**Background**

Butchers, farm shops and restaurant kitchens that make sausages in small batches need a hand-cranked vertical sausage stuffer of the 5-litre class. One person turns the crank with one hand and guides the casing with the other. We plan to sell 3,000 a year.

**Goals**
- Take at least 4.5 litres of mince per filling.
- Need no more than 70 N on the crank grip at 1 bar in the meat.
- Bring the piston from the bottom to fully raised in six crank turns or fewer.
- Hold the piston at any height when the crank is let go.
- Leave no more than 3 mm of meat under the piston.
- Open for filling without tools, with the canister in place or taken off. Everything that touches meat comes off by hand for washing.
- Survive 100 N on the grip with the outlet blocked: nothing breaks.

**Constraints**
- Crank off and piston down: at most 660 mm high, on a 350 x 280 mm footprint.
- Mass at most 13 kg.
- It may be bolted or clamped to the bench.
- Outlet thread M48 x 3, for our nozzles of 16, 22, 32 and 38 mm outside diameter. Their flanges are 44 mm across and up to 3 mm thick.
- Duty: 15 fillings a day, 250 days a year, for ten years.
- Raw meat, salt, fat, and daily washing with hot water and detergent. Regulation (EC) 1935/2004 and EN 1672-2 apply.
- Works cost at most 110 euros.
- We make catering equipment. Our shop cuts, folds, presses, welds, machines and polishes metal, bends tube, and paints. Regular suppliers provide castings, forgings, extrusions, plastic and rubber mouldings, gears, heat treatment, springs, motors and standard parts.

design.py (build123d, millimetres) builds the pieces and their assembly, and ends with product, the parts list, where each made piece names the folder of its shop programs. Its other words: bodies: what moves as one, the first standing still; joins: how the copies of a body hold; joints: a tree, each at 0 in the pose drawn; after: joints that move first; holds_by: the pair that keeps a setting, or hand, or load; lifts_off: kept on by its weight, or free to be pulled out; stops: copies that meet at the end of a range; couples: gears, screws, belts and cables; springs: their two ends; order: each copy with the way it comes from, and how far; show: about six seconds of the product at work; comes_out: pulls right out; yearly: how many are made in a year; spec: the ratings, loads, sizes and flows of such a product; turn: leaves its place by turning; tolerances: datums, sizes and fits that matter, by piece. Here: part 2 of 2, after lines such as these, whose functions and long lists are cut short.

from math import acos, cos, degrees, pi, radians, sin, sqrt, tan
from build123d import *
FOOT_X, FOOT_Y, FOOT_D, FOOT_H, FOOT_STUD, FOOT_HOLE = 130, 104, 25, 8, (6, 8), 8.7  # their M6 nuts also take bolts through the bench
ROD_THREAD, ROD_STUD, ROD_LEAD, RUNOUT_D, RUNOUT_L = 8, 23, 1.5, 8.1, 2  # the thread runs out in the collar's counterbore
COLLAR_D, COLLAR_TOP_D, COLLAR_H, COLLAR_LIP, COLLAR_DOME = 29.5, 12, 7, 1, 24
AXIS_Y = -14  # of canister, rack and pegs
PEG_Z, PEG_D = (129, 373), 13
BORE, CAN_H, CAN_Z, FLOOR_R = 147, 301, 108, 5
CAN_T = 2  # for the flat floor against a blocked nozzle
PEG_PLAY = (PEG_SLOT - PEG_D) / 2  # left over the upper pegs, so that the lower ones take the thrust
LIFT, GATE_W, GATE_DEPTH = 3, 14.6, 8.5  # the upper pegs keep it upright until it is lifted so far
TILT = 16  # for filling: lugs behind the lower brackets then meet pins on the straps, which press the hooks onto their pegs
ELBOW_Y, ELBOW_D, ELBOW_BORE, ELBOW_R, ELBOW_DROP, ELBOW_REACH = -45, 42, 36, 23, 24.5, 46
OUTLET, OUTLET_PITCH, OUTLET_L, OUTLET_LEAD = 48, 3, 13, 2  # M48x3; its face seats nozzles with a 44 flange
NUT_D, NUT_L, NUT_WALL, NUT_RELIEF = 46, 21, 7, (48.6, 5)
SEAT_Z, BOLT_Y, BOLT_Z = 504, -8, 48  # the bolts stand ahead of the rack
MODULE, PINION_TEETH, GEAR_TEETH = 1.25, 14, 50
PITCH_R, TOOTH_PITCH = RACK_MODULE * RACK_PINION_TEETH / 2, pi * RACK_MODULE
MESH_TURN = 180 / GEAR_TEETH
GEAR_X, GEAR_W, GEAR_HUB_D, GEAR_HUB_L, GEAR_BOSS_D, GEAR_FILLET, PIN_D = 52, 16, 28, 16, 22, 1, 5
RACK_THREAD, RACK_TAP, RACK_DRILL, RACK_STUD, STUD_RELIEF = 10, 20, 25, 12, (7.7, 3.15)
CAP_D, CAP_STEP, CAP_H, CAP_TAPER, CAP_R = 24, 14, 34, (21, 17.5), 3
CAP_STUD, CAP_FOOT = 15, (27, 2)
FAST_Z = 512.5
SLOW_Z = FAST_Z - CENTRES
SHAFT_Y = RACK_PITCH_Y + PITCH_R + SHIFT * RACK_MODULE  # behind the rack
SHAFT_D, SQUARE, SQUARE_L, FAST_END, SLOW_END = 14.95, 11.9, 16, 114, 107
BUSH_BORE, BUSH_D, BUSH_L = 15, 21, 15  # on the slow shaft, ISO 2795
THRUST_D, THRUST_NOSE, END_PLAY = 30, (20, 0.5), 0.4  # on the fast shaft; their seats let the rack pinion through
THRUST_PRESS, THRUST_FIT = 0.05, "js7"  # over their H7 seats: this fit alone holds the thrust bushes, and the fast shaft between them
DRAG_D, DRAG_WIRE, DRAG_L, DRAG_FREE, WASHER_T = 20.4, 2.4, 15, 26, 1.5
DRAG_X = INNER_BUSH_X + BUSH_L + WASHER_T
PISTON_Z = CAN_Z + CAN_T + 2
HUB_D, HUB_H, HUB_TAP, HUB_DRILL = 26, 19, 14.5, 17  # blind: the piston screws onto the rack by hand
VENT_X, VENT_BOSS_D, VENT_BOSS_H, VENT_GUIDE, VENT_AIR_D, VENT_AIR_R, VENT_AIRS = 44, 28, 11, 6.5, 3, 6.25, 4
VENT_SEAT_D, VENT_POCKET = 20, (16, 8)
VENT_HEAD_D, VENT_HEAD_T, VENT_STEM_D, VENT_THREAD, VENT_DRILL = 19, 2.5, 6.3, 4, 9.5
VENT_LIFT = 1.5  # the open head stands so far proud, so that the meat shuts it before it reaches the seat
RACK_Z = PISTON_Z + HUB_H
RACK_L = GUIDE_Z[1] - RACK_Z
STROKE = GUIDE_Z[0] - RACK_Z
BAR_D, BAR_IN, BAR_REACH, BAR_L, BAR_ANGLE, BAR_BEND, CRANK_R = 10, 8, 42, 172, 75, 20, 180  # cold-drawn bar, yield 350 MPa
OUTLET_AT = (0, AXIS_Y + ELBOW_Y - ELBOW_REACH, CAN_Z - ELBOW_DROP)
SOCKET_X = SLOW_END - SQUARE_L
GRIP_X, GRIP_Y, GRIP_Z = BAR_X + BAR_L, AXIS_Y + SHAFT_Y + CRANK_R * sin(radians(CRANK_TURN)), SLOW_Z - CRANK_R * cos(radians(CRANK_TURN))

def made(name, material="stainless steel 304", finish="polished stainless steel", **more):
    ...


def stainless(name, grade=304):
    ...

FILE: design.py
def copies(name, *numbers):
    return [f"{name}-{n}" for n in numbers]


def put(names, way, travel):
    return {"put": names if isinstance(names, list) else [names], "from": way, "travel": travel}


def thread(male, d, pitch, start, end):
    return {"male": male, "d": d, "pitch": pitch, "from": start, "to": end}

def side_frame(side, name, plate, pin, a, b):
    return {"group": name, "steps": [
        {"put": [plate]}, put(copies("Rod", a, b), [side, 0, 0], 20), put(copies("Strap", a, b), [-side, 0, 0], 20), put(pin, [-side, 0, 0], 20),
        put(copies("Collar", a, b), BELOW, 30), put(copies("Peg", a, b), [-side, 0, 0], 20), put(copies("Dome nut", a, b), [side, 0, 0], 20)]}


def cover_with_nuts(name, piece, n, way):
    return {"group": name, "steps": [
        {"put": [piece]}, put(copies("Cover nut", n, n + 1), [way, 0, 0], 10), put(copies("Cover nut", n + 2, n + 3), [-way, 0, 0], 10),
        put(copies("Cover nut", n + 4, n + 5, n + 6), ABOVE, 5)]}


LEFT, RIGHT, FRONT, BACK, BELOW, ABOVE = [-1, 0, 0], [1, 0, 0], [0, -1, 0], [0, 1, 0], [0, 0, -1], [0, 0, 1]
RATIO = PINION_TEETH / GEAR_TEETH
FULL_TURN = degrees(STROKE / PITCH_R) / RATIO
RATED_BAR = 1  # takes 54 N at the grip in slow gear; from 18 N the machine is bolted down, or clamped over its feet
THRUST = round(0.1 * RATED_BAR * pi * BORE**2 / 4)
HUNG = ["Elbow-1", "Left lower bracket-1", "Right lower bracket-1", *copies("Upper bracket", 1, 2)]  # what is welded to the canister
GEAR_STEEL, BRUSHED = "case-hardening steel 16MnCr5", "brushed stainless steel"

product = {
    "name": "Vertical sausage stuffer",
    "yearly": 3000,
    "pieces": {
        **made("Base"), **made("Stiffener", finish="stainless steel"), **made("Strap"), **made("Left plate"), **made("Right plate"),
        **made("Rod", threads=[thread(True, ROD_THREAD, 1.25, [0, 0, -RUNOUT_L], [0, 0, -ROD_STUD])]),
        **made("Collar", "stainless steel 303", threads=[thread(False, ROD_THREAD, 1.25, [0, 0, 0], [0, 0, COLLAR_H - RUNOUT_L])]),
        **made("Gear cover", finish=BRUSHED), **made("Rear cover", finish=BRUSHED), **made("Lower cover", finish=BRUSHED),
        **made("Gear seat", "aluminium A380", "aluminium"),
        **made("Fast shaft", GEAR_STEEL, "zinc steel"), **made("Slow shaft", GEAR_STEEL, "zinc steel"), **made("Large gear", GEAR_STEEL, "zinc steel"),
        **made("Rack", "stainless steel 420", threads=[thread(True, RACK_THREAD, 1.5, [0, 0, -STUD_RELIEF[1]], [0, 0, -RACK_STUD]),
                                                       thread(False, RACK_THREAD, 1.5, [0, 0, RACK_L], [0, 0, RACK_L - RACK_TAP])]),
        **made("Rack cap", "stainless steel 303", threads=[thread(True, RACK_THREAD, 1.5, [0, 0, -STUD_RELIEF[1]], [0, 0, -CAP_STUD])]),
        **made("Piston", finish="stainless steel", threads=[thread(False, RACK_THREAD, 1.5, [0, 0, HUB_H], [0, 0, HUB_H - HUB_TAP])]),
        **made("Gasket", "silicone", "white silicone"), **made("Guide bush", "acetal (POM)", "white plastic"),
        **made("Vent pin", finish="stainless steel"), **made("Vent spring", finish="stainless steel"), **made("Drag spring", "spring steel", "blackened steel"),
        **made("Canister"), **made("Left lower bracket"), **made("Right lower bracket"), **made("Upper bracket"), **made("Stop lug"),
        **made("Elbow", threads=[thread(True, OUTLET, OUTLET_PITCH, [0, -ELBOW_REACH, -ELBOW_DROP], [0, OUTLET_L - ELBOW_REACH, -ELBOW_DROP])]),
        **made("Lobed nut", threads=[thread(False, OUTLET, OUTLET_PITCH, [0, 0, -NUT_L], [0, 0, -NUT_WALL - NUT_RELIEF[1]])]),
        **made("Crank socket"), **made("Crank bar"), **made("Grip", "PP", "black plastic"), **made("Thrust bush", "phosphor bronze", "bronze"),
        "Foot nut": stainless("CLINCH M6", 420),
        "Foot": {"bought": "rubber buffer type D 25 x 8, M6 x 8", "material": "rubber", "finish": "black rubber", "grams": 12,
                 "threads": [thread(True, FOOT_STUD[0], 1, [0, 0, 0], [0, 0, FOOT_STUD[1]])]},
        "Stop pin": {**stainless("weld pin ISO 13918 UT 7.1 x 16"), "grams": 5},
        "Rod washer": stainless("ISO7089 M8"), "Rod nut": stainless("ISO7040 M8"),
        "Cover screw": stainless("ISO7045 M3x6"), "Cover nut": stainless("CLINCH M3", 420),
        "Bush": {"bought": "oiled bronze bush ISO 2795 15 x 21 x 15", "material": "sintered bronze", "finish": "bronze", "grams": 17},
        "Drag washer": {"bought": "hardened support washer DIN 988 15 x 21 x 1.5", "material": "spring steel", "finish": "blackened steel", "grams": 2},
        "Spring pin": {"bought": "spring pin ISO 8752 5 x 28", "material": "spring steel", "finish": "blackened steel", "grams": 3},
        "Peg": stainless("ISO4762 M8x10"),
        "Vent screw": {**stainless("knurled thumb screw DIN 653 M4 x 8"), "grams": 6, "threads": [thread(True, VENT_THREAD, 0.7, [0, 0, 0], [0, 0, -8])]},
        "Vent washer": stainless("ISO7089 M4"), "Grip washer": stainless("ISO7089 M5"),
        "Grip spacer": {**stainless("spacer sleeve 5.2 x 8 x 4"), "grams": 0.9},
        # These three and the rack cap are set with food-grade threadlocker, which joins doesn't list
        "Dome nut": stainless("DIN1587 M8"), "Seat bolt": stainless("ISO4017 M8x20"), "Grip screw": stainless("ISO7045 M5x12"),
    },
    "bodies": {
        "frame": ["Base-1"],
        "slow shaft": ["Slow shaft-1", "Drag spring-1", *copies("Drag washer", 1, 2, 3)],
        "crank": ["Crank socket-1", "Crank bar-1", "Grip spacer-1", "Grip washer-1", "Grip screw-1"],
        "grip": ["Grip-1"],
        "fast shaft": ["Fast shaft-1", "Large gear-1", "Spring pin-1"],
        "ram": ["Rack-1", "Rack cap-1", "Piston-1", "Gasket-1", "Vent spring-1"],
        "vent": ["Vent pin-1", "Vent washer-1", "Vent screw-1"],
        "canister": ["Canister-1", *HUNG, *copies("Stop lug", 1, 2)],
        "nut": ["Lobed nut-1"],
    },
    "joins": [  # frame and canister are TIG welded; the crank by laser, so that its bar stays hard
        *[[piece, rod_copy, "weld"] for plate, pair in (("Left plate-1", (1, 2)), ("Right plate-1", (3, 4)))
          for piece in (plate, *copies("Strap", *pair)) for rod_copy in copies("Rod", *pair)],
        *[[piece, "Canister-1", "weld"] for piece in HUNG],
        ["Stop lug-1", "Left lower bracket-1", "weld"], ["Stop lug-2", "Right lower bracket-1", "weld"],
        ["Stop pin-1", "Strap-1", "weld"], ["Stop pin-2", "Strap-3", "weld"],
        ["Crank bar-1", "Crank socket-1", "weld"],
        *[[piece, "Gear seat-1", "press"] for piece in copies("Thrust bush", 1, 2) + copies("Bush", 1, 2) + copies("Guide bush", 1, 2)],
        *[[f"Cover nut-{n}", "Gear cover-1" if n < 8 else "Rear cover-1", "press"] for n in range(1, 15)],
        *[[piece, "Stiffener-1", "press"] for piece in copies("Foot nut", 1, 2, 3, 4)],
        ["Spring pin-1", "Large gear-1", "press"], ["Spring pin-1", "Fast shaft-1", "press"],
    ],

    "joints": [
        {"name": "crank", "type": "hinge", "on": "frame", "moves": "slow shaft", "at": [GEAR_X, AXIS_Y + SHAFT_Y, SLOW_Z], "axis": RIGHT, "range": [0, FULL_TURN],
         "holds_by": ["Drag washer-1", "Bush-1"]},
        # The crank fits the fast shaft's square too, but is listed on the slow one only
        {"name": "crank pull", "type": "slide", "on": "slow shaft", "moves": "crank", "at": [SOCKET_X, AXIS_Y + SHAFT_Y, SLOW_Z], "axis": RIGHT,
         "range": [0, SQUARE_L + 4], "comes_out": True},
        {"name": "grip", "type": "hinge", "on": "crank", "moves": "grip", "at": [GRIP_X, GRIP_Y, GRIP_Z], "axis": RIGHT},
        {"name": "fast", "type": "hinge", "on": "frame", "moves": "fast shaft", "at": [0, AXIS_Y + SHAFT_Y, FAST_Z], "axis": RIGHT, "range": [-FULL_TURN * RATIO, 0]},
        {"name": "piston", "type": "slide", "on": "frame", "moves": "ram", "at": [0, AXIS_Y, SEAT_Z], "axis": ABOVE, "range": [0, STROKE]},
        {"name": "vent", "type": "slide", "on": "ram", "moves": "vent", "at": [VENT_X, AXIS_Y, PISTON_Z + VENT_POCKET[1]], "axis": ABOVE, "range": [0, VENT_LIFT], "holds_by": "load"},
        # Lifted out of the upper catches, the canister settles back on the lower pegs as it swings to its stop: one turn about a point just behind them
        {"name": "tip", "type": "turn-slide", "on": "frame", "moves": "canister", "axis": ABOVE, "about": RIGHT,
         "at": [0, AXIS_Y + LIFT / 2 / tan(radians(TILT / 2)), PEG_Z[0] - LIFT / 2],
         "range": {"slide": [0, 2 * LIFT + PEG_PLAY], "turn": [0, TILT]}, "lifts_off": True, "after": {"crank": FULL_TURN, "tip.slide": LIFT}, "holds_by": ["Upper bracket-2", "Peg-4"]},
        {"name": "nut", "type": "screw", "on": "canister", "moves": "nut", "at": list(OUTLET_AT), "axis": FRONT, "pitch": OUTLET_PITCH,
         "range": [0, 360 * (NUT_L - NUT_WALL) / OUTLET_PITCH], "comes_out": True},
    ],
    "stops": [
        {"joint": "piston", "at": 0, "between": ["Rack cap-1", "Guide bush-2"]},
        {"joint": "piston", "at": STROKE, "between": ["Piston-1", "Guide bush-1"]},
        {"joint": "vent", "at": 0, "between": ["Vent washer-1", "Piston-1"]},
        {"joint": "vent", "at": VENT_LIFT, "between": ["Vent pin-1", "Piston-1"]},
        {"joint": "crank pull", "at": 0, "between": ["Crank socket-1", "Slow shaft-1"]},
        {"joint": "tip.slide", "at": 0, "between": ["Right lower bracket-1", "Peg-3"]},
        {"joint": "tip.turn", "at": TILT, "between": ["Stop lug-2", "Stop pin-2"]},
        {"joint": "nut", "at": 0, "between": ["Lobed nut-1", "Elbow-1"]},
    ],
    "couples": [
        {"follows": "fast", "drive": "crank", "ratio": -RATIO, "between": ["Large gear-1", "Slow shaft-1"]},
        {"follows": "piston", "drive": "fast", "ratio": -radians(PITCH_R), "between": ["Rack-1", "Fast shaft-1"]},
    ],
    "springs": [
        {"copy": "Vent spring-1", "from": ["vent", [VENT_X, AXIS_Y, PISTON_Z + VENT_HEAD_T - VENT_LIFT]], "to": ["ram", [VENT_X, AXIS_Y, PISTON_Z + VENT_POCKET[1]]]},
        {"copy": "Drag spring-1", "from": ["slow shaft", [DRAG_X, AXIS_Y + SHAFT_Y, SLOW_Z]], "to": ["slow shaft", [DRAG_X + DRAG_L, AXIS_Y + SHAFT_Y, SLOW_Z]]},
    ],

    "order": [
        side_frame(-1, "left frame", "Left plate-1", "Stop pin-1", 1, 2),
        side_frame(1, "right frame", "Right plate-1", "Stop pin-2", 3, 4),
        cover_with_nuts("front cover", "Gear cover-1", 1, 1),
        cover_with_nuts("rear cover", "Rear cover-1", 8, -1),
        {"group": "canister", "steps": [
            {"put": ["Canister-1"]}, put("Elbow-1", BELOW, 30), put(["Left lower bracket-1", "Upper bracket-1"], LEFT, 20),
            put(["Right lower bracket-1", "Upper bracket-2"], RIGHT, 20), put(copies("Stop lug", 1, 2), BACK, 30), put("Lobed nut-1", FRONT, 30)]},
        {"group": "piston", "steps": [
            {"put": ["Piston-1"]}, put("Gasket-1", BELOW, 20), put("Vent spring-1", BELOW, 20), put("Vent pin-1", BELOW, 20),
            put("Vent washer-1", ABOVE, 10), put("Vent screw-1", ABOVE, 15)]},
        {"group": "crank", "steps": [
            {"put": ["Crank socket-1"]}, put("Crank bar-1", RIGHT, 20), put("Grip-1", RIGHT, 70), put("Grip spacer-1", RIGHT, 10),
            put("Grip washer-1", RIGHT, 10), put("Grip screw-1", RIGHT, 20)]},
        {"group": "stand", "steps": [
            {"put": ["Stiffener-1"]}, put(copies("Foot nut", 1, 2, 3, 4), ABOVE, 20), put(copies("Foot", 1, 2, 3, 4), BELOW, 20)]},
        {"group": "slow shaft", "steps": [
            {"put": ["Slow shaft-1"]}, put("Drag washer-2", LEFT, 40), put("Drag spring-1", LEFT, 40), put("Drag washer-1", LEFT, 20), put("Drag washer-3", RIGHT, 40)]},
        {"put": ["Gear seat-1"]},
        {"put": ["Bush-1"], "path": [[BUSH_L + 1, 0, 0], [0, 40, 0]]},
        put("Guide bush-1", BELOW, 30), put("Guide bush-2", ABOVE, 30), put("Thrust bush-2", RIGHT, 20), put("@slow shaft", RIGHT, 80), put("Bush-2", RIGHT, 40),
        {"put": ["Large gear-1"], "path": [[0, 0, 3], [0, 60, 0]]}, put("Rack-1", ABOVE, 450), put("Fast shaft-1", LEFT, 210),
        put("Thrust bush-1", LEFT, 80), put("Spring pin-1", [0, -cos(radians(MESH_TURN)), -sin(radians(MESH_TURN))], 60),
        put("Rack cap-1", ABOVE, 20),
        put("@front cover", ABOVE, 160), put("@rear cover", BACK, 30), put("Lower cover-1", BELOW, 320), put(copies("Cover screw", *range(9, 15)), BELOW, 15),
        put("@piston", BELOW, 30), put("@canister", BELOW, 310),
        put("@left frame", LEFT, 40), put(copies("Seat bolt", 1, 2) + copies("Cover screw", 1, 2, 3, 4), LEFT, 30),
        put("@right frame", RIGHT, 40), put(copies("Seat bolt", 3, 4) + copies("Cover screw", 5, 6, 7, 8), RIGHT, 30),
        put("Base-1", BELOW, 30), put("@stand", BELOW, 30), put(copies("Rod washer", 1, 2, 3, 4), BELOW, 30), put(copies("Rod nut", 1, 2, 3, 4), BELOW, 30),
        put("@crank", RIGHT, 30),
    ],
    "tolerances": {"Thrust bush": {"features": [{"at": [(THRUST_D + THRUST_PRESS) / 2, 0, BUSH_L / 2], "size": THRUST_FIT}]}},
    "spec": {
        "size": [None, None, RACK_Z + RACK_L + CAP_H], "grams": 11500, "mates": [["Elbow-1", "M48x3"]],
        "work": [{"drive": "crank", "by": "arm", "out": "piston", "travel": STROKE, "newtons": THRUST}],
        "loads": [{"in": "Canister-1", "bar": RATED_BAR}, {"on": "Canister-1", "newtons": THRUST, "way": BELOW},
                  {"joint": "crank", "newton_metres": 100 * CRANK_R / 1000}],
        "flows": [{"of": "water", "bar": RATED_BAR, "in": [0, AXIS_Y + ELBOW_Y, CAN_Z + CAN_T + 1], "out": [0, OUTLET_AT[1] + 2, OUTLET_AT[2]], "bore": 32},
                  {"of": "air", "in": [VENT_X + VENT_SEAT_D / 2 + 0.5, AXIS_Y, PISTON_Z - 1], "out": [VENT_X + VENT_AIR_R, AXIS_Y, PISTON_Z + VENT_BOSS_H - 0.5],
                   "open": {"vent": 0}, "shut": {"vent": VENT_LIFT}, "bore": 1}],
    },
    "show": [
        {"move": {"crank": FULL_TURN}, "seconds": 2.5, "steady": True},
        {"move": {"tip.slide": LIFT}, "seconds": 0.2}, {"move": {"tip.turn": TILT}, "seconds": 0.6},
        {"move": {"tip.turn": 0}, "seconds": 0.6}, {"move": {"tip.slide": 0}, "seconds": 0.2},
        {"move": {"crank": 0}, "seconds": 3, "steady": True},
    ],
}
